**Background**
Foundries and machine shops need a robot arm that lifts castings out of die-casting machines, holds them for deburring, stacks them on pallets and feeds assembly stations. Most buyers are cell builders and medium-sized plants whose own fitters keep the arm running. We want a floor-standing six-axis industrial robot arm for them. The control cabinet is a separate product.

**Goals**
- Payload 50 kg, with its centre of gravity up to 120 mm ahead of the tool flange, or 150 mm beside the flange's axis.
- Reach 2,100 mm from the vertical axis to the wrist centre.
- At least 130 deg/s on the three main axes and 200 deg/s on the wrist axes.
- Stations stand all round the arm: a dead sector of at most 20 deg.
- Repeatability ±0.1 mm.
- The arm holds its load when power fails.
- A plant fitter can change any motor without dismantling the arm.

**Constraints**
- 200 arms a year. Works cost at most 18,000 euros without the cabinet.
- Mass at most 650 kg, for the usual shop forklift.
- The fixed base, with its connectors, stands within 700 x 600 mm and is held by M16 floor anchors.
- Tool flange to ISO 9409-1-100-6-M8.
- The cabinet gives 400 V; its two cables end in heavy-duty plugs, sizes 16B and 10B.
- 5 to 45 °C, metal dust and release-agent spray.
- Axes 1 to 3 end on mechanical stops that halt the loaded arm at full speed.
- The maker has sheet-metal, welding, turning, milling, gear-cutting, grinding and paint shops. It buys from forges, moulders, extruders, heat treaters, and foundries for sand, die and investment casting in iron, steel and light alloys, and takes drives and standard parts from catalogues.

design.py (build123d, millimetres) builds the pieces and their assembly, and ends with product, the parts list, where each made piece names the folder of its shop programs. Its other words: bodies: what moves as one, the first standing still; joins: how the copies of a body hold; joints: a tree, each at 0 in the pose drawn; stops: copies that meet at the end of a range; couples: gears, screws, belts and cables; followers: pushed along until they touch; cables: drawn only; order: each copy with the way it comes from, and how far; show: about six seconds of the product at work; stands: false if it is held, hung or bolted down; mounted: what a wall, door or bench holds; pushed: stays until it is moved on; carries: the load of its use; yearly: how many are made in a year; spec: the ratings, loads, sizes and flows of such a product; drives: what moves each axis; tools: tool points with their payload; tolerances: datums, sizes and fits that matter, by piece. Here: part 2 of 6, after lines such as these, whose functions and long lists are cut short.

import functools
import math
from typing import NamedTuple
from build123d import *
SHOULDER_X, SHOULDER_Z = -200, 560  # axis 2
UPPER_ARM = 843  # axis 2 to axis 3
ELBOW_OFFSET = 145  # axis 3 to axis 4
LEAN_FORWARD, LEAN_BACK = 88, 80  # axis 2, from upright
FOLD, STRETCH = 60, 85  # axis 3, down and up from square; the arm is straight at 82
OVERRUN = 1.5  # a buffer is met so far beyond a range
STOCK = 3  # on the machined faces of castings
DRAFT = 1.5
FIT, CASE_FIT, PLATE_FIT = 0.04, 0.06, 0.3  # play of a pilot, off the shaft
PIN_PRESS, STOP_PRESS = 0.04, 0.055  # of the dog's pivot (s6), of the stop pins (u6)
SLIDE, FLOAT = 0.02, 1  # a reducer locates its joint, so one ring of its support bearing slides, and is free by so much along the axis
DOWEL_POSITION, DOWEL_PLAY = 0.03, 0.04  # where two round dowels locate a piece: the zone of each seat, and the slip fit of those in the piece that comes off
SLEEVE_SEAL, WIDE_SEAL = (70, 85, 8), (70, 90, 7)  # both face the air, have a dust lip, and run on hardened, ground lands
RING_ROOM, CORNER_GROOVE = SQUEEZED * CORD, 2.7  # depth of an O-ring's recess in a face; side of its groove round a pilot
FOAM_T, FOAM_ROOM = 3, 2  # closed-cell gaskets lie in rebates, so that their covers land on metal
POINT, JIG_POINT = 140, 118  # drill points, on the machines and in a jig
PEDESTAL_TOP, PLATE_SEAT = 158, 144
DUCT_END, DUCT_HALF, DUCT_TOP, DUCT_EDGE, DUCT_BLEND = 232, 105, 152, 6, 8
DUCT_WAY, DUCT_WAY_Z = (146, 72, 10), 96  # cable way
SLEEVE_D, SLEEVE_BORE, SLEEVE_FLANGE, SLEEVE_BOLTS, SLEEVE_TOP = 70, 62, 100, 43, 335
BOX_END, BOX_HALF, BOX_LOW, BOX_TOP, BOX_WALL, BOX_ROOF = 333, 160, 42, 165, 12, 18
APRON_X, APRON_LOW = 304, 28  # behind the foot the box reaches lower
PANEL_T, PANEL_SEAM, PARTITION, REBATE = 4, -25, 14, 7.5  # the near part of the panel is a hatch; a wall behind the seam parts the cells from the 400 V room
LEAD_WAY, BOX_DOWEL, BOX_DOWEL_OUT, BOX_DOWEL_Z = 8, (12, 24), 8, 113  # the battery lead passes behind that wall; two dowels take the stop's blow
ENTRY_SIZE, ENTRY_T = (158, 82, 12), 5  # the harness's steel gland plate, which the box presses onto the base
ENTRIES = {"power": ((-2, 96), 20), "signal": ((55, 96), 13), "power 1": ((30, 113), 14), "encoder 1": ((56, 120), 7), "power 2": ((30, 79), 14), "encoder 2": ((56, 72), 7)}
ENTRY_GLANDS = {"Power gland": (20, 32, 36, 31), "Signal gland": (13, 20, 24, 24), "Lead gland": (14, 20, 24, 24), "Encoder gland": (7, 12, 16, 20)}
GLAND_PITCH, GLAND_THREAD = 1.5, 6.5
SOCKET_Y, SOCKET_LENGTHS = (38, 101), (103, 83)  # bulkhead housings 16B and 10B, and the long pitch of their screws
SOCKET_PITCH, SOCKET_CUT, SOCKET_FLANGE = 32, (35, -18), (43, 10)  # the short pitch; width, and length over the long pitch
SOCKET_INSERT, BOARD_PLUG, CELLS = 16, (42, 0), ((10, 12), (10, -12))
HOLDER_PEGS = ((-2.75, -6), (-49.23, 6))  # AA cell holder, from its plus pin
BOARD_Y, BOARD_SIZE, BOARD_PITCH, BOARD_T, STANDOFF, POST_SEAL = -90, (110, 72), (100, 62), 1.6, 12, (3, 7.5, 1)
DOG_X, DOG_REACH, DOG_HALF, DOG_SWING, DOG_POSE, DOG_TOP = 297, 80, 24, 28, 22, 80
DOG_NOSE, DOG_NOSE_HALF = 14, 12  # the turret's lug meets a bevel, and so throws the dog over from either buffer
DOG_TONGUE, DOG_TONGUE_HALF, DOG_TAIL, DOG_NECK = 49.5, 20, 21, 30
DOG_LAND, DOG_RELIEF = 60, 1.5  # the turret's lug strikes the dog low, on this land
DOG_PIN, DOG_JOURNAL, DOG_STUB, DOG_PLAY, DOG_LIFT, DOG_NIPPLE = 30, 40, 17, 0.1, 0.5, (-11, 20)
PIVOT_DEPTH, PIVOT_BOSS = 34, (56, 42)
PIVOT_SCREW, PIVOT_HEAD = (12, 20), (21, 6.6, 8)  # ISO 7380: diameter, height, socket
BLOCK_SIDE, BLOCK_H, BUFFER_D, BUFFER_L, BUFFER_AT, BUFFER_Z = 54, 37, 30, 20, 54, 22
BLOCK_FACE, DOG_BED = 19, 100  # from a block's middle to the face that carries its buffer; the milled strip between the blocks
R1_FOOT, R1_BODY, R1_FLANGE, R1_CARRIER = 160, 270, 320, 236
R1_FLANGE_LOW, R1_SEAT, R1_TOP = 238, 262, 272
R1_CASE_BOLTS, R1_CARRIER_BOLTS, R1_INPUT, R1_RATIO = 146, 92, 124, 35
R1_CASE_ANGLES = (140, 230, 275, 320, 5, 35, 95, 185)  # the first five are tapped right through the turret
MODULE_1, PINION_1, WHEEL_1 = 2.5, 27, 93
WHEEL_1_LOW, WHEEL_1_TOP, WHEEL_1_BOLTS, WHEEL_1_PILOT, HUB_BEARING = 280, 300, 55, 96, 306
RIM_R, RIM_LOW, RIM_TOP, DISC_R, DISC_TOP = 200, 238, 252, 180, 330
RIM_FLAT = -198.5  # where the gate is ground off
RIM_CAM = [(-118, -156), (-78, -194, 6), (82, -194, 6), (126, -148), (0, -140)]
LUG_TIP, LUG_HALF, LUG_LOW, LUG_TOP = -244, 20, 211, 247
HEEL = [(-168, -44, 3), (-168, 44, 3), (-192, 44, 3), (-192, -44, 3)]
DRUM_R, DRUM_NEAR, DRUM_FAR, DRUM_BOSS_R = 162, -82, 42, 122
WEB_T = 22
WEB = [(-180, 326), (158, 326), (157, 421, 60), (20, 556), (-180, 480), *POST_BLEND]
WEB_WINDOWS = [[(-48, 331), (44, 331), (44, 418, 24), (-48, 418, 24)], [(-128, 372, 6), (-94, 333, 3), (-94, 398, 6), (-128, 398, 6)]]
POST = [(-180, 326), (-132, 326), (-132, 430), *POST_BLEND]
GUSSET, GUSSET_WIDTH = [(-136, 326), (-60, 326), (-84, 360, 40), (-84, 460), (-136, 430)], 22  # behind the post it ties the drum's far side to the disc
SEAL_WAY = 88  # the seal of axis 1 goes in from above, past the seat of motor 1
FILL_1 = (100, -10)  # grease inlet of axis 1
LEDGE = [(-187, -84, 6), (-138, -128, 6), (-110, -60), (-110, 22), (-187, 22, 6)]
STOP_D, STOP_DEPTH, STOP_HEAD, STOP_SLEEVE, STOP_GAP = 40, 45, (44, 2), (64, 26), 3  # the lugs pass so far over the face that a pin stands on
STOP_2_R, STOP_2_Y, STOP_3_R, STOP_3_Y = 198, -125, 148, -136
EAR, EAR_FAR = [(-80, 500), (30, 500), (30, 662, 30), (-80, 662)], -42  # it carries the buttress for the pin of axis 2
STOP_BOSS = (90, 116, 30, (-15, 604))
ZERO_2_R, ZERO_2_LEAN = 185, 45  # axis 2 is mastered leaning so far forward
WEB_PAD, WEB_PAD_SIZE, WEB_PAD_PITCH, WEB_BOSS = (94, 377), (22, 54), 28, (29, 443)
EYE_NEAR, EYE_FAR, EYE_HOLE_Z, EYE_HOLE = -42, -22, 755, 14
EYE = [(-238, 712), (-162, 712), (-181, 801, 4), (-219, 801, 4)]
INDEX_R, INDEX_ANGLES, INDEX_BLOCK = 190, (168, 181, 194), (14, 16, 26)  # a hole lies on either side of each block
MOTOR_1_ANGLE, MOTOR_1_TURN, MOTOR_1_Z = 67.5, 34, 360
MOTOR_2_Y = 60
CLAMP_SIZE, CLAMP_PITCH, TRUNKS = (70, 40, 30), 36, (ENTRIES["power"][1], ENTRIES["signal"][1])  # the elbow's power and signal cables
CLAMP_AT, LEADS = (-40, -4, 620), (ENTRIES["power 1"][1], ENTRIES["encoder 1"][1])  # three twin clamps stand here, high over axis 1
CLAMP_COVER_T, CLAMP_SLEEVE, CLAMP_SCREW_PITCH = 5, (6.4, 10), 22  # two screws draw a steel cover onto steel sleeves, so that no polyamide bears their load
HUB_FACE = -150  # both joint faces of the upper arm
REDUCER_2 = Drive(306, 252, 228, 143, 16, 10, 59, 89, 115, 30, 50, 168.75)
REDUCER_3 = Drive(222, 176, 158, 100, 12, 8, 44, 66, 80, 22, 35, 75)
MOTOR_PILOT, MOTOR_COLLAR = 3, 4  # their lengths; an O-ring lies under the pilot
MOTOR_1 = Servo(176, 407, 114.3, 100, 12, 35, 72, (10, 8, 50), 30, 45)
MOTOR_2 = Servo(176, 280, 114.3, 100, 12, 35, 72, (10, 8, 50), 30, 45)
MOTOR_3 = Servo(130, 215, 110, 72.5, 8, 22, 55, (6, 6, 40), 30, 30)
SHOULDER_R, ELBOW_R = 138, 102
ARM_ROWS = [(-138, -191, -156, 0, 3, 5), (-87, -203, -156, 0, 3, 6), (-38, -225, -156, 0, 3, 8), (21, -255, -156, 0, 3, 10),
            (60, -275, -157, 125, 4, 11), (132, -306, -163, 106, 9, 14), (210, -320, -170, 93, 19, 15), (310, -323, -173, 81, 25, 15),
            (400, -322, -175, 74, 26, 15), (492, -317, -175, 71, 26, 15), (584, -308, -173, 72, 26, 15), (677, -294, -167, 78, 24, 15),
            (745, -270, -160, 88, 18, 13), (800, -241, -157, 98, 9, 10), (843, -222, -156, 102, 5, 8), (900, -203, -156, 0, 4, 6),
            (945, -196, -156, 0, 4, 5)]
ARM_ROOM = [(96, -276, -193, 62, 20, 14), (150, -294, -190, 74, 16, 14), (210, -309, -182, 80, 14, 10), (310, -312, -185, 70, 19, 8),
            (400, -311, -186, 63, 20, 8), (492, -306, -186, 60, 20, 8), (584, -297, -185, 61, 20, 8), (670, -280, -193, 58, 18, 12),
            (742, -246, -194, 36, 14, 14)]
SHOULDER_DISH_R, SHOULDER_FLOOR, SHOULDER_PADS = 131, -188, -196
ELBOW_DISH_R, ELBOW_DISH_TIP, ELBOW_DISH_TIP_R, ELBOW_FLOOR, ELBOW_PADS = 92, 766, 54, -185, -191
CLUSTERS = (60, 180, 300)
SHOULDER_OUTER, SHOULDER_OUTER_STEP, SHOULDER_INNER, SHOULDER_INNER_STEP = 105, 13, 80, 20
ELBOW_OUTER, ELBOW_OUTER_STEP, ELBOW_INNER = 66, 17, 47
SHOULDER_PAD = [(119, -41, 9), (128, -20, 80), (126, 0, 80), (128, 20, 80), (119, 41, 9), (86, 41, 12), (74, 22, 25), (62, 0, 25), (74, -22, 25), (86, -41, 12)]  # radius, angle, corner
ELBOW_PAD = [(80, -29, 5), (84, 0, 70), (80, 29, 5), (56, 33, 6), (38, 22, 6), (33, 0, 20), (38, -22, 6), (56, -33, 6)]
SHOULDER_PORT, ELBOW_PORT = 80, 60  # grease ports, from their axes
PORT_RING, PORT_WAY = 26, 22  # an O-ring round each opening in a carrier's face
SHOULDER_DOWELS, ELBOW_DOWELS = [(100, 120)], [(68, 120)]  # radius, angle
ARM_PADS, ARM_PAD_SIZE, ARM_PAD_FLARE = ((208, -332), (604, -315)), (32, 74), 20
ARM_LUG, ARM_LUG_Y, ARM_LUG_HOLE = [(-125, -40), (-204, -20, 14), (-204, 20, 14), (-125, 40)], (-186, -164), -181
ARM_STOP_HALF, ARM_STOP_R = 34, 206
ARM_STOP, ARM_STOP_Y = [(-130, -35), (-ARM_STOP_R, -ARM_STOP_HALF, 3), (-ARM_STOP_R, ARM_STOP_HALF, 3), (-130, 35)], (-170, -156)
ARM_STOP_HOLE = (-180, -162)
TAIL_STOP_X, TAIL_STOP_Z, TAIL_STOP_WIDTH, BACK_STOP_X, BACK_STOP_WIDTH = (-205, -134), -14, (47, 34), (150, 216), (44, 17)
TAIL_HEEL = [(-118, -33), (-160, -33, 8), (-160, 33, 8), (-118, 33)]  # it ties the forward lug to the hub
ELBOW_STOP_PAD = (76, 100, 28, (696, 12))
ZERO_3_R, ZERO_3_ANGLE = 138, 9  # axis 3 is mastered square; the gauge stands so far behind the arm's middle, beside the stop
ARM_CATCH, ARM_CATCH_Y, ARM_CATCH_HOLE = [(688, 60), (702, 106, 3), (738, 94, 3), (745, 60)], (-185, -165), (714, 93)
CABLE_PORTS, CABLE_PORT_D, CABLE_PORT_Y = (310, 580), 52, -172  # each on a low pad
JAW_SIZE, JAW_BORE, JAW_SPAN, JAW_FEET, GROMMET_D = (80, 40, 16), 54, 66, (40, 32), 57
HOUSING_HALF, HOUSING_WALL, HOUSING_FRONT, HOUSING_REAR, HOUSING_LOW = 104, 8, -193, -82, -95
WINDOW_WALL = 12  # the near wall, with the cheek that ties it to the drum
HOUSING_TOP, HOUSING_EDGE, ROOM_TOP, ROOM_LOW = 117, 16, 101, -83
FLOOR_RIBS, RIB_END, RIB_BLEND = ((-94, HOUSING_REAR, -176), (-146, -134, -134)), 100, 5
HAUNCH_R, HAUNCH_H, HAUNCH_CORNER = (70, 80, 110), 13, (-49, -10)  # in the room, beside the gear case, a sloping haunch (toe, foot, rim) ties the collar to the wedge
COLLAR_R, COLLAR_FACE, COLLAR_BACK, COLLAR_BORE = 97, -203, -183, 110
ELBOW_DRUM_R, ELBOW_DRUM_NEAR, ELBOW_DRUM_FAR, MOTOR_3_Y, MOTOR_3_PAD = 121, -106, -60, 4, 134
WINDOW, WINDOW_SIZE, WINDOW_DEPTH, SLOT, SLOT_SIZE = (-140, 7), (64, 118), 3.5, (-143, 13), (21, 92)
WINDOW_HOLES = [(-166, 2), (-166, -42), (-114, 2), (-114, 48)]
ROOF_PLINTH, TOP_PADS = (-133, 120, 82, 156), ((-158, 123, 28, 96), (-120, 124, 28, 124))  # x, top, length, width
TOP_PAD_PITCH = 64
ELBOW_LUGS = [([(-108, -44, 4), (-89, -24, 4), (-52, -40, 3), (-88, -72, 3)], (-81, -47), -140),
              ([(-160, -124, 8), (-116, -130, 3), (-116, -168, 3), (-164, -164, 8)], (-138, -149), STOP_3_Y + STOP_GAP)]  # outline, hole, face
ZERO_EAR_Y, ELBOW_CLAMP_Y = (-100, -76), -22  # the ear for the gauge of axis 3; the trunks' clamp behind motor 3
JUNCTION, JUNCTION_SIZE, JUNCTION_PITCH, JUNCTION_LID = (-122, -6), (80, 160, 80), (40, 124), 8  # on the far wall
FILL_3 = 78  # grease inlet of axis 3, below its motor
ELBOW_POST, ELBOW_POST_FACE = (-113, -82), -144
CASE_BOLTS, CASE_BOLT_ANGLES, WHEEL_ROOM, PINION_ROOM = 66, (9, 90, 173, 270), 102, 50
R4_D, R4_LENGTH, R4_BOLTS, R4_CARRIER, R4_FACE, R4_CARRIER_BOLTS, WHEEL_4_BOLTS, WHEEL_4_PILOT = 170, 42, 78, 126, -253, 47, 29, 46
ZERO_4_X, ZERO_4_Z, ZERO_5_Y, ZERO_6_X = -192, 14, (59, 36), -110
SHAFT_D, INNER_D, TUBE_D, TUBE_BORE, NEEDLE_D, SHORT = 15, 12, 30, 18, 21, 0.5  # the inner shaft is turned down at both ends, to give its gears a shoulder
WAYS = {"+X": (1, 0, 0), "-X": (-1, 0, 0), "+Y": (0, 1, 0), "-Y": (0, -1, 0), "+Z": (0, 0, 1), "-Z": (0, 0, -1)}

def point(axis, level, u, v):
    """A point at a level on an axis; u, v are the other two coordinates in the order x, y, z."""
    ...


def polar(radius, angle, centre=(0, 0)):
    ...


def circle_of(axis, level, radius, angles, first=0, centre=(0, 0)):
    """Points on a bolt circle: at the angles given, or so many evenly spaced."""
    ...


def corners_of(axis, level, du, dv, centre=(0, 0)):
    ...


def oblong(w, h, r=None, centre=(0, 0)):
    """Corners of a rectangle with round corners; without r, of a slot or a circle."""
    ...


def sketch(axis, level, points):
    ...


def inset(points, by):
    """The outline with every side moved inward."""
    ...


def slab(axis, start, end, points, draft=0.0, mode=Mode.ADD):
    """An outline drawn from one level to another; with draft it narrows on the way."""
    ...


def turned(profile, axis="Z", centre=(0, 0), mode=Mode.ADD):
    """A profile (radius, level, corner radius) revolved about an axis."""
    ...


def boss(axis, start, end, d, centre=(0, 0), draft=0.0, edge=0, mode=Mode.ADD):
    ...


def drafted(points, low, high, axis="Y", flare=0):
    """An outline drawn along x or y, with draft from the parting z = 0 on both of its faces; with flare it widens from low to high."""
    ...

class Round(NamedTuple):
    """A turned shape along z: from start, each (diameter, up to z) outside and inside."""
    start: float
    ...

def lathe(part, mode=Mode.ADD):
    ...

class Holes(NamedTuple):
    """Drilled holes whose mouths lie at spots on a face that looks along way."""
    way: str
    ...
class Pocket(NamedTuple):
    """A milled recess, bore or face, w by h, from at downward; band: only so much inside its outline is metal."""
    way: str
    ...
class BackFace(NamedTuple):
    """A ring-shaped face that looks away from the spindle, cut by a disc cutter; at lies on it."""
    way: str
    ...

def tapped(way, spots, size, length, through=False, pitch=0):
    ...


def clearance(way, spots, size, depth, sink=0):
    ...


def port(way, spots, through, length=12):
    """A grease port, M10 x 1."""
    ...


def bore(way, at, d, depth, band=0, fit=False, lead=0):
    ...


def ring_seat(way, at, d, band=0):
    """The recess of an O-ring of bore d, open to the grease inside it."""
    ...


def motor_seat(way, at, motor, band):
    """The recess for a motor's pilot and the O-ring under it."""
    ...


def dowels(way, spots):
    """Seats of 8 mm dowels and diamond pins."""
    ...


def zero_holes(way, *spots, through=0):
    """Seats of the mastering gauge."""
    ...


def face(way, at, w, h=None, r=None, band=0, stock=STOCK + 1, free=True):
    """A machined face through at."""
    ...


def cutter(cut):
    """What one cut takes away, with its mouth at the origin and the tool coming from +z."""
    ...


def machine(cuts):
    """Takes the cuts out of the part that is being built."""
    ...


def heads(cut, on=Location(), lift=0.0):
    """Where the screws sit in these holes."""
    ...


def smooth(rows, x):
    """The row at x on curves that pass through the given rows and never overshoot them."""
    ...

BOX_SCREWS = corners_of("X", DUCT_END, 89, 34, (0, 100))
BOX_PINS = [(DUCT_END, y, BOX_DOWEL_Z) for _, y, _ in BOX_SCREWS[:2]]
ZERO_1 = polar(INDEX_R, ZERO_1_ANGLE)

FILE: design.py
SLEEVE = Round(PLATE_SEAT - 6, [(SLEEVE_FLANGE, PLATE_SEAT), (SLEEVE_D - FIT, SLEEVE_TOP)], [(SLEEVE_BORE, SLEEVE_TOP)], 1, SLEEVE_TOP)
SLEEVE_CUTS = [SLEEVE_SCREWS := clearance("-Z", circle_of("Z", SLEEVE.start, SLEEVE_BOLTS, 4, 45), 5, 6)]


def round_piece(shape, cuts=()):
    with BuildPart() as piece:
        lathe(shape)
        machine(cuts)
    return piece.part


def make_cable_sleeve():
    return round_piece(SLEEVE, SLEEVE_CUTS)


# ---------------------------------------------------------------- connector box, panel and swing stop
BOX_Z = (BOX_LOW + BOX_TOP) / 2
BOX_FLOOR = DUCT_END + BOX_WALL
ROOM_H, ROOM_Z = BOX_TOP - BOX_LOW - BOX_WALL - BOX_ROOF, BOX_Z + (BOX_WALL - BOX_ROOF) / 2
BOX_ROOMS = [oblong(BOX_HALF - BOX_WALL - way * PANEL_SEAM - PARTITION / 2, ROOM_H, 10, ((PANEL_SEAM + way * (BOX_HALF - BOX_WALL + PARTITION / 2)) / 2, ROOM_Z)) for way in (1, -1)]
PANEL_REBATE = (2 * (BOX_HALF - BOX_WALL + REBATE), ROOM_H + 2 * REBATE, 10 + REBATE)
PANEL_Z = (APRON_LOW + BOX_TOP) / 2
PANEL_HOLES, HATCH_HOLES = ([(y, z) for y in (PANEL_SEAM + way * 12, middle, way * (BOX_HALF - 14)) for z in (APRON_LOW + 12, BOX_TOP - 6)]
                            for way, middle in ((1, sum(SOCKET_Y) / 2), (-1, BOARD_Y)))
EARTH_AT = (BOX_FLOOR - 1.5, BOX_SCREWS[0][1], 92)
DOG_STOPS = [Pos(DOG_X, 0, BOX_TOP) * Rot(0, 0, way * DOG_SWING) * Pos(-BUFFER_AT, -way * (DOG_HALF + BUFFER_L + BLOCK_FACE)) * Rot(0, 0, way * 90) for way in (1, -1)]
BLOCK_TIP = BLOCK_SIDE / math.sqrt(2)
BLOCK_OUTLINE = [(BLOCK_FACE, BLOCK_TIP - BLOCK_FACE, 3), (0, BLOCK_TIP, 4), (-BLOCK_TIP, 0, 4), (0, -BLOCK_TIP, 4), (BLOCK_FACE, BLOCK_FACE - BLOCK_TIP, 3)]
BUFFER_SEAT = tapped("+X", [(BLOCK_FACE, 0, BUFFER_Z)], 8, 15)._replace(tip=JIG_POINT)
BOX_CUTS = [
    face("+X", (BOX_END, 0, PANEL_Z), 2 * BOX_HALF + 12, BOX_TOP - APRON_LOW + 16, 10),
    Pocket("+X", (BOX_END, 0, ROOM_Z), *PANEL_REBATE, FOAM_ROOM),
    tapped("+X", [(BOX_END, y, z) for y, z in PANEL_HOLES + HATCH_HOLES], 5, 11),
    BOX_BOLTS := clearance("+X", [(BOX_FLOOR + 3, y, z) for _, y, z in BOX_SCREWS], 12, BOX_WALL + STOCK + 3, 4.5),
    face("+X", tuple(Vector(EARTH_AT) + (0, 10, 0)), 44, 20, stock=STOCK + 2, free=False),  # bare metal under the earth lug
    EARTH_STUD := tapped("+X", [EARTH_AT], 6, BOX_WALL + STOCK, BOX_WALL + STOCK),
    face("-X", (DUCT_END, 0, BOX_Z), 2 * BOX_HALF + 12, BOX_TOP - BOX_LOW + 16, 10),
    Pocket("-X", (DUCT_END, 0, DUCT_WAY_Z), *ENTRY_SIZE, ENTRY_T + FOAM_ROOM, band=24),
    BOX_DOWEL_SEATS := Holes("-X", BOX_PINS, BOX_DOWEL[0] + DOWEL_PLAY, BOX_DOWEL_OUT + SHORT, ream=True),
    face("+Z", ((DUCT_END + BOX_END) / 2, 0, BOX_TOP), BOX_END - DUCT_END + 24, DOG_BED, 10, stock=STOCK + 1.5, free=False),
    bore("+Z", (DOG_X, 0, BOX_TOP), DOG_PIN, PIVOT_DEPTH, fit=True),
]
BOX_WINDOW = oblong(DUCT_WAY[0] - 6, DUCT_WAY[1] - 6, 8, (0, DUCT_WAY_Z))


def box_body():
    """The two blocks that carry the buffers of axis 1 are cast on its roof."""
    with BuildPart() as box:
        slab("X", BOX_END + STOCK, DUCT_END - STOCK, oblong(2 * BOX_HALF + 1, BOX_TOP - BOX_LOW + 1.4, 7, (0, BOX_Z + 0.7)), 1)
        slab("X", BOX_END + STOCK, APRON_X, oblong(2 * BOX_HALF + 0.5, 40, 7, (0, APRON_LOW + 20)), 1)
        slab("X", BOX_END + STOCK, DUCT_END - STOCK, oblong(DOG_BED - 2, 4 * STOCK, 3, (0, BOX_TOP - 2)), 1)
        for stop in DOG_STOPS:
            extrude(stop * sketch("Z", -2, BLOCK_OUTLINE), amount=BLOCK_H + 2, dir=WAYS["+Z"])
        fillet(box.edges().group_by(Axis.Z)[-1], 2)
    return box.part


def box_casting():
    with BuildPart() as box:
        add(box_body())
        with BuildPart(mode=Mode.SUBTRACT) as rooms:
            for room in BOX_ROOMS:
                slab("X", BOX_END + STOCK, BOX_FLOOR, room, 1)
            fillet(rooms.edges().group_by(Axis.X)[0], 3)
        slab("X", BOX_FLOOR + LEAD_WAY, DUCT_END - STOCK - 1, BOX_WINDOW, 2, Mode.SUBTRACT)
        boss("Z", BOX_TOP - BOX_ROOF + 1, BOX_TOP - PIVOT_BOSS[1], PIVOT_BOSS[0], (DOG_X, 0), 8, 3)
    return box.part


def make_connector_box():
    with BuildPart() as box:
        add(box_casting())
        machine(BOX_CUTS)
        add([heads(BUFFER_SEAT, stop)[0] * cutter(BUFFER_SEAT) for stop in DOG_STOPS], mode=Mode.SUBTRACT)
    return box.part


ENTRY_OUTLINE, ENTRY_FACE = inset(oblong(*ENTRY_SIZE, (0, DUCT_WAY_Z)), PLATE_FIT), DUCT_END + ENTRY_T
ENTRY_THREADS = {name: tapped("-X", [(DUCT_END, *at) for at, d in ENTRIES.values() if d == cable], thread, ENTRY_T, ENTRY_T, GLAND_PITCH) for name, (cable, thread, *_) in ENTRY_GLANDS.items()}
ENTRY_GASKET_X = ENTRY_FACE + FOAM_ROOM - FOAM_T


def make_cable_entry():
    with BuildPart() as entry:
        slab("X", DUCT_END, ENTRY_FACE, ENTRY_OUTLINE)
        machine(ENTRY_THREADS.values())
    return entry.part


def make_entry_gasket():
    with BuildPart() as gasket:
        slab("X", ENTRY_GASKET_X, ENTRY_GASKET_X + FOAM_T, ENTRY_OUTLINE)
        slab("X", ENTRY_GASKET_X, ENTRY_GASKET_X + FOAM_T, BOX_WINDOW, mode=Mode.SUBTRACT)
    return gasket.part


PANEL, HATCH = ([(PANEL_SEAM + way * 0.3, APRON_LOW, 1), (way * BOX_HALF, APRON_LOW, 6), (way * BOX_HALF, BOX_TOP, 6), (PANEL_SEAM + way * 0.3, BOX_TOP, 1)] for way in (1, -1))
SOCKET_Z = ROOM_Z
PANEL_WINDOWS = [oblong(SOCKET_CUT[0], length + SOCKET_CUT[1], 2, (y, SOCKET_Z)) for y, length in zip(SOCKET_Y, SOCKET_LENGTHS)]
PANEL_BACK = BOX_END
PANEL_FACE = PANEL_BACK + PANEL_T
PANEL_GASKET, PANEL_GASKET_X = inset(oblong(*PANEL_REBATE, (0, ROOM_Z)), PLATE_FIT), BOX_END - FOAM_ROOM
PANEL_CUTS = [
    PANEL_SCREWS := clearance("+X", [(PANEL_FACE, y, z) for y, z in PANEL_HOLES], 5, PANEL_T),
    SOCKET_SCREWS := tapped("+X", [p for y, length in zip(SOCKET_Y, SOCKET_LENGTHS) for p in corners_of("X", PANEL_FACE, SOCKET_PITCH / 2, length / 2, (y, SOCKET_Z))], 4, PANEL_T, PANEL_T),
]
HATCH_CUTS = [
    HATCH_SCREWS := clearance("+X", [(PANEL_FACE, y, z) for y, z in HATCH_HOLES], 5, PANEL_T),
    BOARD_POSTS := clearance("+X", corners_of("X", PANEL_FACE, BOARD_PITCH[0] / 2, BOARD_PITCH[1] / 2, (BOARD_Y, SOCKET_Z)), 3, PANEL_T),
]


def make_connector_panel():
    with BuildPart() as panel:
        slab("X", PANEL_BACK, PANEL_FACE, PANEL)
        for window in PANEL_WINDOWS:
            slab("X", PANEL_BACK, PANEL_FACE, window, mode=Mode.SUBTRACT)
        machine(PANEL_CUTS)
    return panel.part


def make_panel_gasket():
    with BuildPart() as gasket:
        slab("X", PANEL_GASKET_X, PANEL_GASKET_X + FOAM_T, PANEL_GASKET)
        for room in BOX_ROOMS:
            slab("X", PANEL_GASKET_X, PANEL_GASKET_X + FOAM_T, room, mode=Mode.SUBTRACT)
    return gasket.part


def make_battery_hatch():
    with BuildPart() as hatch:
        slab("X", PANEL_BACK, PANEL_FACE, HATCH)
        machine(HATCH_CUTS)
    return hatch.part


BOARD_HOLES = clearance("+Z", corners_of("Z", BOARD_T, BOARD_PITCH[0] / 2, BOARD_PITCH[1] / 2), 3, BOARD_T)._replace(d=3.2)


def make_battery_board():
    with BuildPart() as board:
        slab("Z", 0, BOARD_T, oblong(*BOARD_SIZE, 2))
        machine([BOARD_HOLES, Holes("+Z", [(x + u, y + v, BOARD_T) for x, y in CELLS for u, v in HOLDER_PEGS], 2.64, BOARD_T, True)])
    return board.part


DOG_SIDE = [(-DOG_REACH, DOG_NOSE_HALF, 4), (DOG_NOSE - DOG_REACH, DOG_HALF, 4), (-DOG_NECK, DOG_HALF, 2), (4 - DOG_NECK, DOG_TONGUE_HALF, 6), (DOG_TAIL, DOG_TONGUE_HALF, 3)]
DOG_OUTLINE = [(x, -y, r) for x, y, r in DOG_SIDE] + DOG_SIDE[::-1]
DOG_CUTS = [Pocket("+Z", (DOG_TAIL - 8, 0, DOG_TOP), 2 * (DOG_NECK + DOG_TAIL - 8), 2 * DOG_HALF + 24, 11, DOG_TOP - DOG_TONGUE),
            Holes("+Z", [(0, 0, DOG_TONGUE)], DOG_STUB + 0.5, DOG_TONGUE, True), bore("-Z", (0, 0, 0), DOG_PIN, DOG_JOURNAL, fit=True),
            DOG_PORT := tapped("+Y", [(DOG_NIPPLE[0], DOG_TONGUE_HALF, DOG_NIPPLE[1])], 6, 7.5)._replace(tip=JIG_POINT),
            *[Pocket("+Z", (-(DOG_REACH + DOG_NECK) / 2, way * (DOG_HALF - DOG_RELIEF + 13), DOG_TOP), DOG_REACH - DOG_NECK + 24, 26, 10, DOG_TOP - DOG_LAND) for way in (1, -1)],
            Holes("-Y", [(22 - DOG_REACH, -DOG_HALF, z) for z in (20, 64)], 11, 16)]


def make_stop_dog():
    with BuildPart() as dog:
        slab("Z", 0, DOG_TOP, DOG_OUTLINE)
        machine(DOG_CUTS)
    return dog.part


PIVOT_TOP = DOG_LIFT + DOG_TONGUE + PLATE_FIT
DOG_PIVOT = Round(-PIVOT_DEPTH, [(DOG_PIN + PIN_PRESS, 0), (DOG_PIN - DOG_PLAY, DOG_LIFT + DOG_JOURNAL), (DOG_STUB, PIVOT_TOP)])
PIVOT_CUTS = [tapped("+Z", [(0, 0, PIVOT_TOP)], PIVOT_SCREW[0], PIVOT_SCREW[1] + 3)]
STOP_PIN = Round(-STOP_DEPTH, [(STOP_D + STOP_PRESS, STOP_SLEEVE[1]), (STOP_HEAD[0], STOP_SLEEVE[1] + STOP_HEAD[1])])
STOP_PIN_CUTS = [tapped("+Z", [(0, 0, STOP_PIN.outer[-1][1])], 10, 12)]  # for the puller that draws it after a crash


def make_dog_pivot():
    return round_piece(DOG_PIVOT, PIVOT_CUTS)


def make_stop_pin():
    return round_piece(STOP_PIN, STOP_PIN_CUTS)


# ================================================================ turret
SHOULDER = (SHOULDER_X, SHOULDER_Z)
MOTOR_1_AT = polar(MODULE_1 * (PINION_1 + WHEEL_1) / 2, MOTOR_1_ANGLE)
PINION_1_ROOM = 80
DRUM_FLOOR = 18
STOP_2_ANGLE = LEAN_FORWARD + OVERRUN - 90 + math.degrees(math.asin((STOP_SLEEVE[0] / 2 - TAIL_STOP_Z) / STOP_2_R))
STOP_2 = polar(STOP_2_R, STOP_2_ANGLE, SHOULDER)
SEAL_1_SEAT, SEAL_1_SHOULDER = DISC_TOP - SLEEVE_SEAL[2], SLEEVE_SEAL[1] - 5
R2_SEAT, R2_BACK = HUB_FACE + REDUCER_2.seat, HUB_FACE + REDUCER_2.back
SEAL_2_Y, PILOT_2_Y = MOTOR_2_Y - 24, MOTOR_2_Y - MOTOR_PILOT - RING_ROOM


def clamp_threads(at, length):
    """For the two screws of an upright twin clamp."""
    return tapped("+X", [(*at[:2], at[2] + way * CLAMP_SCREW_PITCH / 2) for way in (1, -1)], 6, length)._replace(tip=JIG_POINT)


TURRET_CUTS = [
    bore("-Z", (0, 0, RIM_LOW - 1), R1_FLANGE + 2, R1_SEAT - RIM_LOW + 1, band=34),
    bore("-Z", (0, 0, R1_SEAT), R1_BODY, R1_TOP - R1_SEAT + 1, band=18, fit=True, lead=CORNER_GROOVE),
    bore("-Z", (0, 0, HUB_BEARING - 2), 136, 2, band=32),
    bore("-Z", (0, 0, HUB_BEARING), 100 + SLIDE, 10 + FLOAT, band=20, fit=True),
    bore("-Z", (0, 0, HUB_BEARING + 10 + FLOAT), SEAL_1_SHOULDER, DISC_TOP - HUB_BEARING - 10, band=12),
    BackFace("-Z", (0, 0, SEAL_1_SEAT), SEAL_1_SHOULDER - 1, SLEEVE_SEAL[1], SLEEVE_SEAL[2], True, 1),  # the drum overhangs this seat
    zero_holes("-Z", (*ZERO_1, RIM_LOW), through=RIM_TOP - RIM_LOW),
    zero_holes("-Y", point("Y", DRUM_NEAR, *polar(ZERO_2_R, ZERO_2_LEAN - 90, SHOULDER)), through=WEB_T),
    face("-Y", point("Y", STOP_2_Y, *STOP_BOSS[3]), STOP_BOSS[0] + 4, STOP_BOSS[1] + 4, STOP_BOSS[2], stock=STOCK, free=False),
    STOP_2_SEAT := bore("-Y", point("Y", STOP_2_Y, *STOP_2), STOP_D, STOP_DEPTH, fit=True),
    clamp_threads(CLAMP_AT, 18),
    TURRET_THREADS := tapped("-Z", circle_of("Z", R1_SEAT, R1_CASE_BOLTS, R1_CASE_ANGLES[:5]), 12, 26, DISC_TOP - R1_SEAT + 1),
    tapped("-Z", circle_of("Z", R1_SEAT, R1_CASE_BOLTS, R1_CASE_ANGLES[5:]), 12, 26),
    INDEX_HOLES := Holes("-Z", circle_of("Z", RIM_LOW, INDEX_R, (INDEX_ANGLES[0] - 10, INDEX_ANGLES[-1] + 10)), 8, RIM_TOP - RIM_LOW, True),
    Holes("+Z", circle_of("Z", RIM_TOP, INDEX_R, [(a + b) / 2 for a, b in zip(INDEX_ANGLES, INDEX_ANGLES[1:])]), 8, 9, tip=JIG_POINT),
    face("+Z", (*MOTOR_1_AT, MOTOR_1_Z), 236),
    motor_seat("+Z", (*MOTOR_1_AT, MOTOR_1_Z), MOTOR_1, 24),
    DISC_PORT := port("+Z", [(*FILL_1, DISC_TOP)], DISC_TOP - HUB_BEARING + 3),
    tapped("+Z", circle_of("Z", MOTOR_1_Z, MOTOR_1.bolts, 4, MOTOR_1_TURN + 45, MOTOR_1_AT), MOTOR_1.screw, 20),
    face("-Y", point("Y", DRUM_NEAR, *SHOULDER), 2 * DRUM_R + 2, band=18, stock=STOCK, free=False),
    bore("-Y", point("Y", DRUM_NEAR, *SHOULDER), REDUCER_2.flange + 3, R2_SEAT - DRUM_NEAR, band=36),
    bore("-Y", point("Y", R2_SEAT, *SHOULDER), REDUCER_2.body, R2_BACK - R2_SEAT + 2, band=18, fit=True, lead=CORNER_GROOVE),
    tapped("-Y", circle_of("Y", R2_SEAT, REDUCER_2.bolts, REDUCER_2.count, 0, SHOULDER), REDUCER_2.screw, 22),
    DRUM_DOWEL := dowels("-Y", circle_of("Y", R2_SEAT, REDUCER_2.bolts, (REDUCER_2.dowel,), centre=SHOULDER)),
    tapped("-Y", [(WEB_PAD[0], DRUM_NEAR - 4, WEB_PAD[1] + way * WEB_PAD_PITCH / 2) for way in (1, -1)], 8, 14),
    tapped("-Y", [point("Y", DRUM_NEAR - 4, *WEB_BOSS)], 8, WEB_T + 4, WEB_T + 4),
    Holes("-Y", [(SHOULDER_X, EYE_NEAR, EYE_HOLE_Z)], EYE_HOLE, EYE_FAR - EYE_NEAR, True),
    face("+Y", point("Y", MOTOR_2_Y, *SHOULDER), 2 * DRUM_BOSS_R + 4, stock=STOCK, free=False),

    motor_seat("+Y", point("Y", MOTOR_2_Y, *SHOULDER), MOTOR_2, 32),
    bore("+Y", point("Y", PILOT_2_Y, *SHOULDER), 72, PILOT_2_Y - SEAL_2_Y, band=12, fit=True),
    tapped("+Y", circle_of("Y", MOTOR_2_Y, MOTOR_2.bolts, 4, 45, SHOULDER), MOTOR_2.screw, 20),
    DRUM_PORTS := port("+Y", circle_of("Y", MOTOR_2_Y, 104, (90, 270), centre=SHOULDER), MOTOR_2_Y - DRUM_FLOOR + 2),
]
TURRET_ROOM = [(0, RIM_LOW - 10), (158, RIM_LOW - 10), (158, R1_SEAT - STOCK), (132, R1_SEAT - STOCK), (132, R1_TOP - 2), (124, R1_TOP - 2), (123, HUB_BEARING - 2, 4),
               (SEAL_1_SHOULDER / 2 - STOCK, HUB_BEARING - 2), (SEAL_1_SHOULDER / 2 - STOCK, DISC_TOP), (SEAL_WAY / 2, DISC_TOP), (SEAL_WAY / 2, MOTOR_1_Z + 10), (0, MOTOR_1_Z + 10)]
DRUM_ROOM = [(0, DRUM_NEAR - 10), (151, DRUM_NEAR - 10), (151, R2_SEAT - STOCK), (123, R2_SEAT - STOCK), (123, R2_BACK - 1), (118, R2_BACK - 1), (116, DRUM_FLOOR, 8),
             (30, DRUM_FLOOR, 4), (30, MOTOR_2_Y + 10), (0, MOTOR_2_Y + 10)]


def turret_disc():
    with BuildPart() as disc:
        turned([(0, RIM_LOW), (RIM_R, RIM_LOW), (RIM_R - 0.3, RIM_TOP, 1), (DISC_R + 1, RIM_TOP), (DISC_R - 1, DISC_TOP, 7), (0, DISC_TOP)])
        slab("Z", RIM_LOW, RIM_TOP - 0.5, RIM_CAM, DRAFT)
        slab("Y", RIM_FLAT, -RIM_R - 1, oblong(RIM_R, RIM_R, 0, (0, RIM_LOW)), mode=Mode.SUBTRACT)
    return disc.part


@functools.cache
def turret_body():
    with BuildPart() as turret:
        add(turret_disc())
        for end in (LUG_LOW, LUG_TOP):
            slab("Z", RIM_LOW, end, [(LUG_TIP, -LUG_HALF, 5), (HEEL[-1][0] + 4, -LUG_HALF), (HEEL[-1][0] + 4, LUG_HALF), (LUG_TIP, LUG_HALF, 5)], DRAFT)
        slab("Z", RIM_LOW, LUG_LOW - 6, HEEL, DRAFT)
        slab("Z", DISC_TOP - 14, DISC_TOP + 1, LEDGE)
        for angle in INDEX_ANGLES:
            marks = [(Rot(0, 0, angle) * Pos(u, v)).position for u, v, _ in oblong(*INDEX_BLOCK[:2], centre=(INDEX_R, 0))]
            slab("Z", RIM_TOP - 2, RIM_TOP + INDEX_BLOCK[2], [(p.X, p.Y, 2) for p in marks], 1)
        # shoulder drum on its web and post
        turned([(0, DRUM_NEAR - 2), (DRUM_R - 1, DRUM_NEAR - 2), (DRUM_R, -30), (DRUM_R - 1, DRUM_FAR, 10), (DRUM_BOSS_R + 2, DRUM_FAR, 6), (DRUM_BOSS_R, MOTOR_2_Y + 2), (0, MOTOR_2_Y + 2)], "Y", SHOULDER)
        slab("Y", DRUM_NEAR + 0.5, DRUM_NEAR + WEB_T, WEB)
        for window in WEB_WINDOWS:
            slab("Y", DRUM_NEAR - 5, DRUM_NEAR + WEB_T + 0.01, window, mode=Mode.SUBTRACT)
        slab("Y", DRUM_NEAR + WEB_T, DRUM_FAR - 12, POST)
        slab("Y", DRUM_FAR - 12 - GUSSET_WIDTH, DRUM_FAR - 12, GUSSET)
        slab("Y", DRUM_NEAR + 2, DRUM_NEAR - 4, oblong(*WEB_PAD_SIZE, centre=WEB_PAD), 10)
        boss("Y", DRUM_NEAR + 2, DRUM_NEAR - 4, 24, WEB_BOSS, 10)
        slab("Y", EYE_NEAR, EYE_FAR, EYE)
        # ear with the buttress of the stop pin, and the pad of the cable clamps
        slab("Y", DRUM_NEAR + 0.5, EAR_FAR, EAR)
        with BuildPart():
            slab("Y", DRUM_NEAR + 1, STOP_2_Y - 2, oblong(*STOP_BOSS))
            boss("Y", DRUM_NEAR + 2, STOP_2_Y - 3, 2 * (DRUM_R + STOCK + 1), SHOULDER, mode=Mode.SUBTRACT)
        slab("X", CLAMP_AT[0] - 24, CLAMP_AT[0], oblong(CLAMP_SIZE[0] + 16, CLAMP_SIZE[1] + 4, 4, (CLAMP_AT[1] - 8, CLAMP_AT[2])))
        # seat of motor 1
        boss("Z", R1_SEAT + 2, MOTOR_1_Z - 20, PINION_1_ROOM + 32, MOTOR_1_AT)
        slab("Z", MOTOR_1_Z - 31, MOTOR_1_Z + 2, [(*polar(126, MOTOR_1_TURN + 45 + 90 * k, MOTOR_1_AT), 26) for k in range(4)])
    return turret.part


def turret_casting():
    with BuildPart() as turret:
        add(turret_body())
        turned(TURRET_ROOM, mode=Mode.SUBTRACT)
        boss("Z", R1_TOP + 4, MOTOR_1_Z + 5, PINION_1_ROOM, MOTOR_1_AT, mode=Mode.SUBTRACT)
        turned(DRUM_ROOM, "Y", SHOULDER, Mode.SUBTRACT)
    return turret.part


def make_turret():
    with BuildPart() as turret:
        add(turret_casting())
        machine(TURRET_CUTS)
    return turret.part


# ================================================================ upper arm
ELBOW = (UPPER_ARM, 0)
SHOULDER_SMALL = [c + SHOULDER_OUTER_STEP * (k - 2.5) for c in CLUSTERS for k in range(6)]
SHOULDER_LARGE = [c + SHOULDER_INNER_STEP * k for c in CLUSTERS for k in (-0.5, 0.5)]
ELBOW_SPOTS = [polar(ELBOW_OUTER, c + ELBOW_OUTER_STEP * k) for c in CLUSTERS for k in (-1, 0, 1)] + [polar(ELBOW_INNER, c) for c in CLUSTERS]
HUB_PILOT = 3  # the carriers stand so deep in the arm
HUB_RINGS = [(x, HUB_FACE, 0) for x in (0, SHOULDER_PORT, UPPER_ARM, UPPER_ARM + ELBOW_PORT)]
BACK_STOP_Z = polar(STOP_2_R, STOP_2_ANGLE - 90 + LEAN_BACK + OVERRUN)[1] + STOP_SLEEVE[0] / 2


def stop_3_angle():
    """Where the pin of axis 3 stands on the arm, so that the elbow's lower lug meets its sleeve at the end of the fold."""
    a, b = (Vector(x, z + ELBOW_OFFSET) for x, z, _ in ELBOW_LUGS[1][0][2:])
    normal = Vector(a.Y - b.Y, b.X - a.X).normalized()
    fall = (ELBOW_DRUM_FAR - STOP_3_Y - STOP_SLEEVE[1]) * math.tan(math.radians(1))
    touch = math.atan2(normal.Y, normal.X) - math.acos((a.dot(normal) - fall + STOP_SLEEVE[0] / 2) / STOP_3_R)
    return math.degrees(touch) - 90 + FOLD + OVERRUN


STOP_3 = polar(STOP_3_R, stop_3_angle(), ELBOW)
LUG_2_Y, PORT_PAD = STOP_2_Y - STOP_GAP, JAW_SIZE[0] + 2
ARM_CUTS = [
    face("+Y", (0, HUB_FACE + HUB_PILOT, 0), 2 * SHOULDER_R - 14, stock=STOCK + 2, free=False),
    bore("+Y", (0, HUB_FACE + HUB_PILOT, 0), REDUCER_2.carrier, HUB_PILOT, fit=True),
    face("+Y", (UPPER_ARM, HUB_FACE + HUB_PILOT, 0), 2 * ELBOW_R - 14, stock=STOCK + 2, free=False),
    bore("+Y", (UPPER_ARM, HUB_FACE + HUB_PILOT, 0), REDUCER_3.carrier, HUB_PILOT, fit=True),
    SHOULDER_SCREWS := clearance("-Y", circle_of("Y", SHOULDER_PADS, SHOULDER_OUTER, SHOULDER_SMALL), 8, HUB_FACE - SHOULDER_PADS, 10),
    SHOULDER_BOLTS := clearance("-Y", circle_of("Y", SHOULDER_PADS, SHOULDER_INNER, SHOULDER_LARGE), 12, HUB_FACE - SHOULDER_PADS, 14),
    ELBOW_SCREWS := clearance("-Y", [(UPPER_ARM + x, ELBOW_PADS, z) for x, z in ELBOW_SPOTS], 10, HUB_FACE - ELBOW_PADS)._replace(sink=(17, 11)),
    face("+Y", point("Y", STOP_3_Y, *ELBOW_STOP_PAD[3]), ELBOW_STOP_PAD[0] + 4, ELBOW_STOP_PAD[1] + 4, ELBOW_STOP_PAD[2], stock=STOCK + 0.5, free=False),
    STOP_3_SEAT := bore("+Y", point("Y", STOP_3_Y, *STOP_3), STOP_D, STOP_DEPTH, fit=True),
    zero_holes("+Y", (-ZERO_2_R, LUG_2_Y, 0), point("Y", STOP_3_Y, *polar(ZERO_3_R, 180 + ZERO_3_ANGLE, ELBOW))),
    ARM_PORTS := port("-Y", [(SHOULDER_PORT, SHOULDER_PADS, 0)], HUB_FACE - SHOULDER_PADS),
    ARM_PORTS_3 := port("-Y", [(UPPER_ARM + ELBOW_PORT, ELBOW_PADS, 0)], HUB_FACE - ELBOW_PADS),
    PORT_MOUTHS := Holes("+Y", [(x, HUB_FACE, 0) for x in (SHOULDER_PORT, UPPER_ARM + ELBOW_PORT)], PORT_WAY, 4, tip=JIG_POINT),
    *[ring_seat("+Y", at, PORT_RING) for at in HUB_RINGS],
    SHOULDER_PINS := dowels("+Y", [point("Y", HUB_FACE, *polar(*p)) for p in SHOULDER_DOWELS])._replace(tip=JIG_POINT),
    ELBOW_PINS := dowels("+Y", [point("Y", HUB_FACE, *polar(*p, ELBOW)) for p in ELBOW_DOWELS])._replace(tip=JIG_POINT),
    Holes("-Y", [(ARM_LUG_HOLE, ARM_LUG_Y[0], 0)], 20, 10),
    Holes("-Y", [point("Y", ARM_CATCH_Y[0], *ARM_CATCH_HOLE)], 6, 10, tip=JIG_POINT),
    Holes("+Z", [(*ARM_STOP_HOLE, ARM_STOP_HALF + 1)], 6, 10, tip=JIG_POINT),
    *[face("+Y", (x, CABLE_PORT_Y, 0), PORT_PAD + 4, r=10, band=24, free=False) for x in CABLE_PORTS],
    *[bore("+Y", (x, CABLE_PORT_Y, 0), CABLE_PORT_D, 16, band=6, lead=1) for x in CABLE_PORTS],
    tapped("+Y", [p for x in CABLE_PORTS for p in corners_of("Y", CABLE_PORT_Y, JAW_FEET[1], JAW_FEET[0] / 2, (x, 0))], 5, 9)._replace(tip=JIG_POINT),
]


def arm_section(x, outer, inner, half, chamfer, inner_r, draft=DRAFT):
    """Across the arm: a rectangle with two blended chamfers and two round corners, whose faces fall away from the parting, z = 0."""
    fall = half * math.tan(math.radians(draft))
    chamfer, inner_r = min(chamfer, 0.5 * half), min(inner_r, 0.7 * half)
    side = [(outer + fall, half - chamfer, chamfer / 2), (outer + fall + chamfer, half, chamfer / 2), (inner - fall, half, inner_r)]
    return sketch("X", x, [(outer, 0), *side, (inner, 0), *[(y, -z, r) for y, z, r in side[::-1]]])


@functools.cache
def arm_skin():
    """One loft from the shoulder's barrel through the waist to the elbow's."""
    waist = [(r[0], r[3]) for r in ARM_ROWS if r[3]]
    stations = [(-SHOULDER_R * math.cos(a), SHOULDER_R * math.sin(a)) for a in (math.radians(k) for k in range(5, 111, 15))]
    stations += [(x, smooth(waist, x)[1]) for x in (82 + 34.6 * k for k in range(22))]
    stations += [(UPPER_ARM + ELBOW_R * math.sin(a), ELBOW_R * math.cos(a)) for a in (math.radians(k) for k in range(0, 86, 17))]
    with BuildPart() as skin:
        loft([arm_section(x, *(row := smooth(ARM_ROWS, x))[1:3], half, *row[4:]) for x, half in stations])
    return skin.part


def cluster_pads(pad, centre, floor, top):
    for c in CLUSTERS:
        slab("Y", floor + 1, top, [(*polar(r, c + a, centre), corner) for r, a, corner in pad])


def elbow_dish():
    spread = math.degrees(math.asin((ELBOW_DISH_R - ELBOW_DISH_TIP_R) / (UPPER_ARM - ELBOW_DISH_TIP)))
    egg = [(*polar(ELBOW_DISH_R / math.cos(math.radians((90 + spread) / 2)), way * (90 + spread) / 2, ELBOW), ELBOW_DISH_R) for way in (-1, 1)]
    return egg + [(*polar(ELBOW_DISH_TIP_R / math.cos(math.radians((90 - spread) / 2)), 180 + way * (90 - spread) / 2, (ELBOW_DISH_TIP, 0)), ELBOW_DISH_TIP_R) for way in (-1, 1)]


@functools.cache
def arm_room():
    """The core: both dishes less their pads, the hollow between them, and the two cable ports. The hollow opens into each dish, which holds its core"""
    with BuildPart() as pads:
        cluster_pads(SHOULDER_PAD, (0, 0), SHOULDER_FLOOR, SHOULDER_PADS)
        cluster_pads(ELBOW_PAD, ELBOW, ELBOW_FLOOR, ELBOW_PADS)
        boss("Y", SHOULDER_FLOOR + 1, SHOULDER_PADS, 26, (SHOULDER_PORT, 0), 10)
        boss("Y", ELBOW_FLOOR + 1, ELBOW_PADS, 23, (UPPER_ARM + ELBOW_PORT, 0), 10)
    with BuildPart() as room:
        turned([(0, SHOULDER_FLOOR), (SHOULDER_DISH_R, SHOULDER_FLOOR, 3), (SHOULDER_DISH_R, -345), (0, -345)], "Y")
        slab("Y", ELBOW_FLOOR, -315, elbow_dish())
        loft([arm_section(*smooth(ARM_ROOM, ARM_ROOM[0][0] + (ARM_ROOM[-1][0] - ARM_ROOM[0][0]) * k / 16)) for k in range(17)])
        add(pads.part, mode=Mode.SUBTRACT)
        for x in CABLE_PORTS:
            boss("Y", -215, -150, CABLE_PORT_D - 2 * STOCK, (x, 0))
    return room.part


def stop_lug(ends, face_z, widths, root):
    """Its face is flat, and its back slopes down to a wide root."""
    with BuildPart() as lug:
        add(drafted(oblong(ends[1] - ends[0], widths[0], 3, (sum(ends) / 2, face_z + widths[0] / 2)), root, LUG_2_Y))
        slab("X", *ends, [(root, face_z), (root, face_z + widths[0]), (LUG_2_Y, face_z + widths[1]), (LUG_2_Y, face_z)], mode=Mode.INTERSECT)
    return lug.part


@functools.cache
def arm_body():
    hubs = [drafted(oblong(2 * r - 18, 2 * r - 18, centre=(x, 0)), -168, HUB_FACE + HUB_PILOT + STOCK + 1.5) for x, r in ((0, SHOULDER_R), (UPPER_ARM, ELBOW_R))]
    pads = [drafted(oblong(*ARM_PAD_SIZE, 14, (x, 0)), top, top + 19, flare=ARM_PAD_FLARE) for x, top in ARM_PADS]
    pads += [drafted(oblong(PORT_PAD, PORT_PAD, 10, (x, 0)), CABLE_PORT_Y - 10, CABLE_PORT_Y + STOCK) for x in CABLE_PORTS]
    with BuildPart() as arm:
        add(arm_skin())
        add([*hubs, *pads, drafted(ARM_LUG, *ARM_LUG_Y), drafted(ARM_CATCH, *ARM_CATCH_Y)])
        add([drafted(ARM_STOP, *ARM_STOP_Y), drafted(TAIL_HEEL, ARM_STOP_Y[0] + 2, HUB_FACE - 1)])
        # the lugs that stop axis 2 forward and back, and the pad for the pin of axis 3
        add([stop_lug(TAIL_STOP_X, TAIL_STOP_Z, TAIL_STOP_WIDTH, ARM_STOP_Y[1] - 4), stop_lug(BACK_STOP_X, BACK_STOP_Z, BACK_STOP_WIDTH, CABLE_PORT_Y - 6)])
        add(drafted(oblong(*ELBOW_STOP_PAD), CABLE_PORT_Y - 3, STOP_3_Y + STOCK))
    return arm.part


def make_upper_arm():
    with BuildPart() as arm:
        add(arm_body())
        add(arm_room(), mode=Mode.SUBTRACT)
        machine(ARM_CUTS)
    return arm.part


# a jaw's x runs along the split, its y away from the cables
JAW_OUTLINE = [(JAW_SIZE[0] / 2, 0), (JAW_SIZE[0] / 2, JAW_SIZE[1], 2), (-JAW_SIZE[0] / 2, JAW_SIZE[1], 2), (-JAW_SIZE[0] / 2, 0),
               (-JAW_BORE / 2, 0), (-JAW_BORE / 2, JAW_BORE / 2, JAW_BORE / 2), (JAW_BORE / 2, JAW_BORE / 2, JAW_BORE / 2), (JAW_BORE / 2, 0)]
JAW_CUTS = [cut._replace(tip=JIG_POINT) for cut in (
    clearance("+Z", [(way * JAW_FEET[0] / 2, JAW_FEET[1], JAW_SIZE[2]) for way in (1, -1)], 5, JAW_SIZE[2]),
    clearance("+Y", [(JAW_SPAN / 2, JAW_SIZE[1], JAW_SIZE[2] / 2)], 5, JAW_SIZE[1]), tapped("-Y", [(-JAW_SPAN / 2, 0, JAW_SIZE[2] / 2)], 5, 18))]


def make_port_jaw():
    with BuildPart() as jaw:
        slab("Z", 0, JAW_SIZE[2], JAW_OUTLINE)
        machine(JAW_CUTS)
    return jaw.part


# ================================================================ elbow
AXIS_3 = (0, -ELBOW_OFFSET)
R3_SEAT, R3_BACK = HUB_FACE + REDUCER_3.seat, HUB_FACE + REDUCER_3.back
SEAL_3_Y, PILOT_3_Y, DRUM_3_TURN = MOTOR_3_Y - 22, MOTOR_3_Y - MOTOR_PILOT - RING_ROOM, 4
R3_SPOTS = circle_of("Y", R3_SEAT, REDUCER_3.bolts, REDUCER_3.count, DRUM_3_TURN, AXIS_3)
CASE_SPOTS = [polar(CASE_BOLTS, a) for a in CASE_BOLT_ANGLES]
ZERO_3, ELBOW_CLAMP_AT = polar(ZERO_3_R, 270 + ZERO_3_ANGLE, AXIS_3), (MOTOR_3_PAD / 2, ELBOW_CLAMP_Y, AXIS_3[1])
ELBOW_CUTS = [
    bore("-Y", point("Y", ELBOW_DRUM_NEAR - 1, *AXIS_3), REDUCER_3.flange + 2, R3_SEAT - ELBOW_DRUM_NEAR + 1, band=30),
    bore("-Y", point("Y", R3_SEAT, *AXIS_3), REDUCER_3.body, R3_BACK - R3_SEAT + 2, band=36, fit=True, lead=CORNER_GROOVE),
    tapped("-Y", R3_SPOTS[4:8], REDUCER_3.screw, 16),
    R3_OPEN_THREADS := tapped("-Y", R3_SPOTS[8:] + R3_SPOTS[:4], REDUCER_3.screw, 16, ELBOW_DRUM_FAR - R3_SEAT),  # drilled through where the drum stands free
    ELBOW_DOWEL := dowels("-Y", circle_of("Y", R3_SEAT, REDUCER_3.bolts, (DRUM_3_TURN + REDUCER_3.dowel,), centre=AXIS_3)),
    Pocket("-Y", point("Y", -HOUSING_HALF - 0.5, *WINDOW), *WINDOW_SIZE, 4, WINDOW_DEPTH + 0.5),
    Pocket("-Y", point("Y", -HOUSING_HALF + WINDOW_DEPTH, *SLOT), *SLOT_SIZE, 4, WINDOW_WALL - WINDOW_DEPTH + 0.5),
    tapped("-Y", [point("Y", -HOUSING_HALF + WINDOW_DEPTH, *p) for p in WINDOW_HOLES], 4, WINDOW_WALL - WINDOW_DEPTH, WINDOW_WALL - WINDOW_DEPTH),
    *[tapped("-Y", [point("Y", top, *hole)], 12, 12) for _, hole, top in ELBOW_LUGS],
    tapped("-Y", [point("Y", ELBOW_POST_FACE, *ELBOW_POST)], 8, 12),
    face("+Y", point("Y", MOTOR_3_Y, *AXIS_3), MOTOR_3_PAD + 8, r=10, stock=STOCK, free=False),
    motor_seat("+Y", point("Y", MOTOR_3_Y, *AXIS_3), MOTOR_3, 40),
    bore("+Y", point("Y", PILOT_3_Y, *AXIS_3), 52, PILOT_3_Y - SEAL_3_Y, band=10, fit=True),
    ELBOW_DRUM_PORT := port("+Y", circle_of("Y", ELBOW_DRUM_FAR, FILL_3, (270,), centre=AXIS_3), ELBOW_DRUM_FAR - R3_BACK - 2),
    tapped("+Y", circle_of("Y", MOTOR_3_Y, MOTOR_3.bolts, 4, 45, AXIS_3), MOTOR_3.screw, 16),
    tapped("+Y", corners_of("Y", HOUSING_HALF, JUNCTION_PITCH[0] / 2, JUNCTION_PITCH[1] / 2, JUNCTION), 5, HOUSING_WALL, HOUSING_WALL),
    face("-X", (COLLAR_FACE, 0, 0), 2 * COLLAR_R + 4, band=52),
    bore("-X", (COLLAR_FACE, 0, 0), COLLAR_BORE, COLLAR_BACK - COLLAR_FACE + STOCK, band=10, fit=True),
    BackFace("-X", (COLLAR_BACK, 0, 0), COLLAR_BORE - 2, 156, 6, True),
    tapped("-X", circle_of("X", COLLAR_FACE, R4_BOLTS, 12, 0), 6, 13),
    CASE_SCREWS := clearance("-X", [(COLLAR_FACE, *p) for p in CASE_SPOTS], 6, COLLAR_BACK - COLLAR_FACE, 7),
    zero_holes("-Z", (ZERO_4_X, 0, -COLLAR_R)),
    zero_holes("-Y", point("Y", ZERO_EAR_Y[0], *ZERO_3), through=ZERO_EAR_Y[1] - ZERO_EAR_Y[0]),
    clamp_threads(ELBOW_CLAMP_AT, 12),
    tapped("+Z", [(x, way * TOP_PAD_PITCH / 2, top + 0.1) for x, top, *_ in TOP_PADS for way in (1, -1)], 6, 10)._replace(tip=JIG_POINT),
]


def housing_section(x, grow=0.0):
    """Across the gear housing; roof and floor fall away from the parting, y = 0."""
    half, top, low = HOUSING_HALF + grow, HOUSING_TOP + grow, HOUSING_LOW - grow
    fall = half * math.tan(math.radians(1))
    return sketch("X", x, [(0, top + fall), (half, top, 19 + grow), (half, low, 19 + grow), (0, low - fall), (-half, low, 19 + grow), (-half, top, 19 + grow)])


def collar_haunch():
    (y, z), (toe, foot, rim), front, back = HAUNCH_CORNER, HAUNCH_R, COLLAR_BACK - STOCK, COLLAR_BACK + HAUNCH_H
    with BuildPart() as haunch:
        turned([(toe, front), (foot, COLLAR_BACK, RIB_BLEND), (foot + HAUNCH_H, back, RIB_BLEND), (rim, back), (rim, front)], "X")
        slab("X", HOUSING_FRONT, HOUSING_REAR, [(y, z), (y - rim, z), (y - rim, z - rim), (y, z - rim)], mode=Mode.INTERSECT)
    return haunch.part
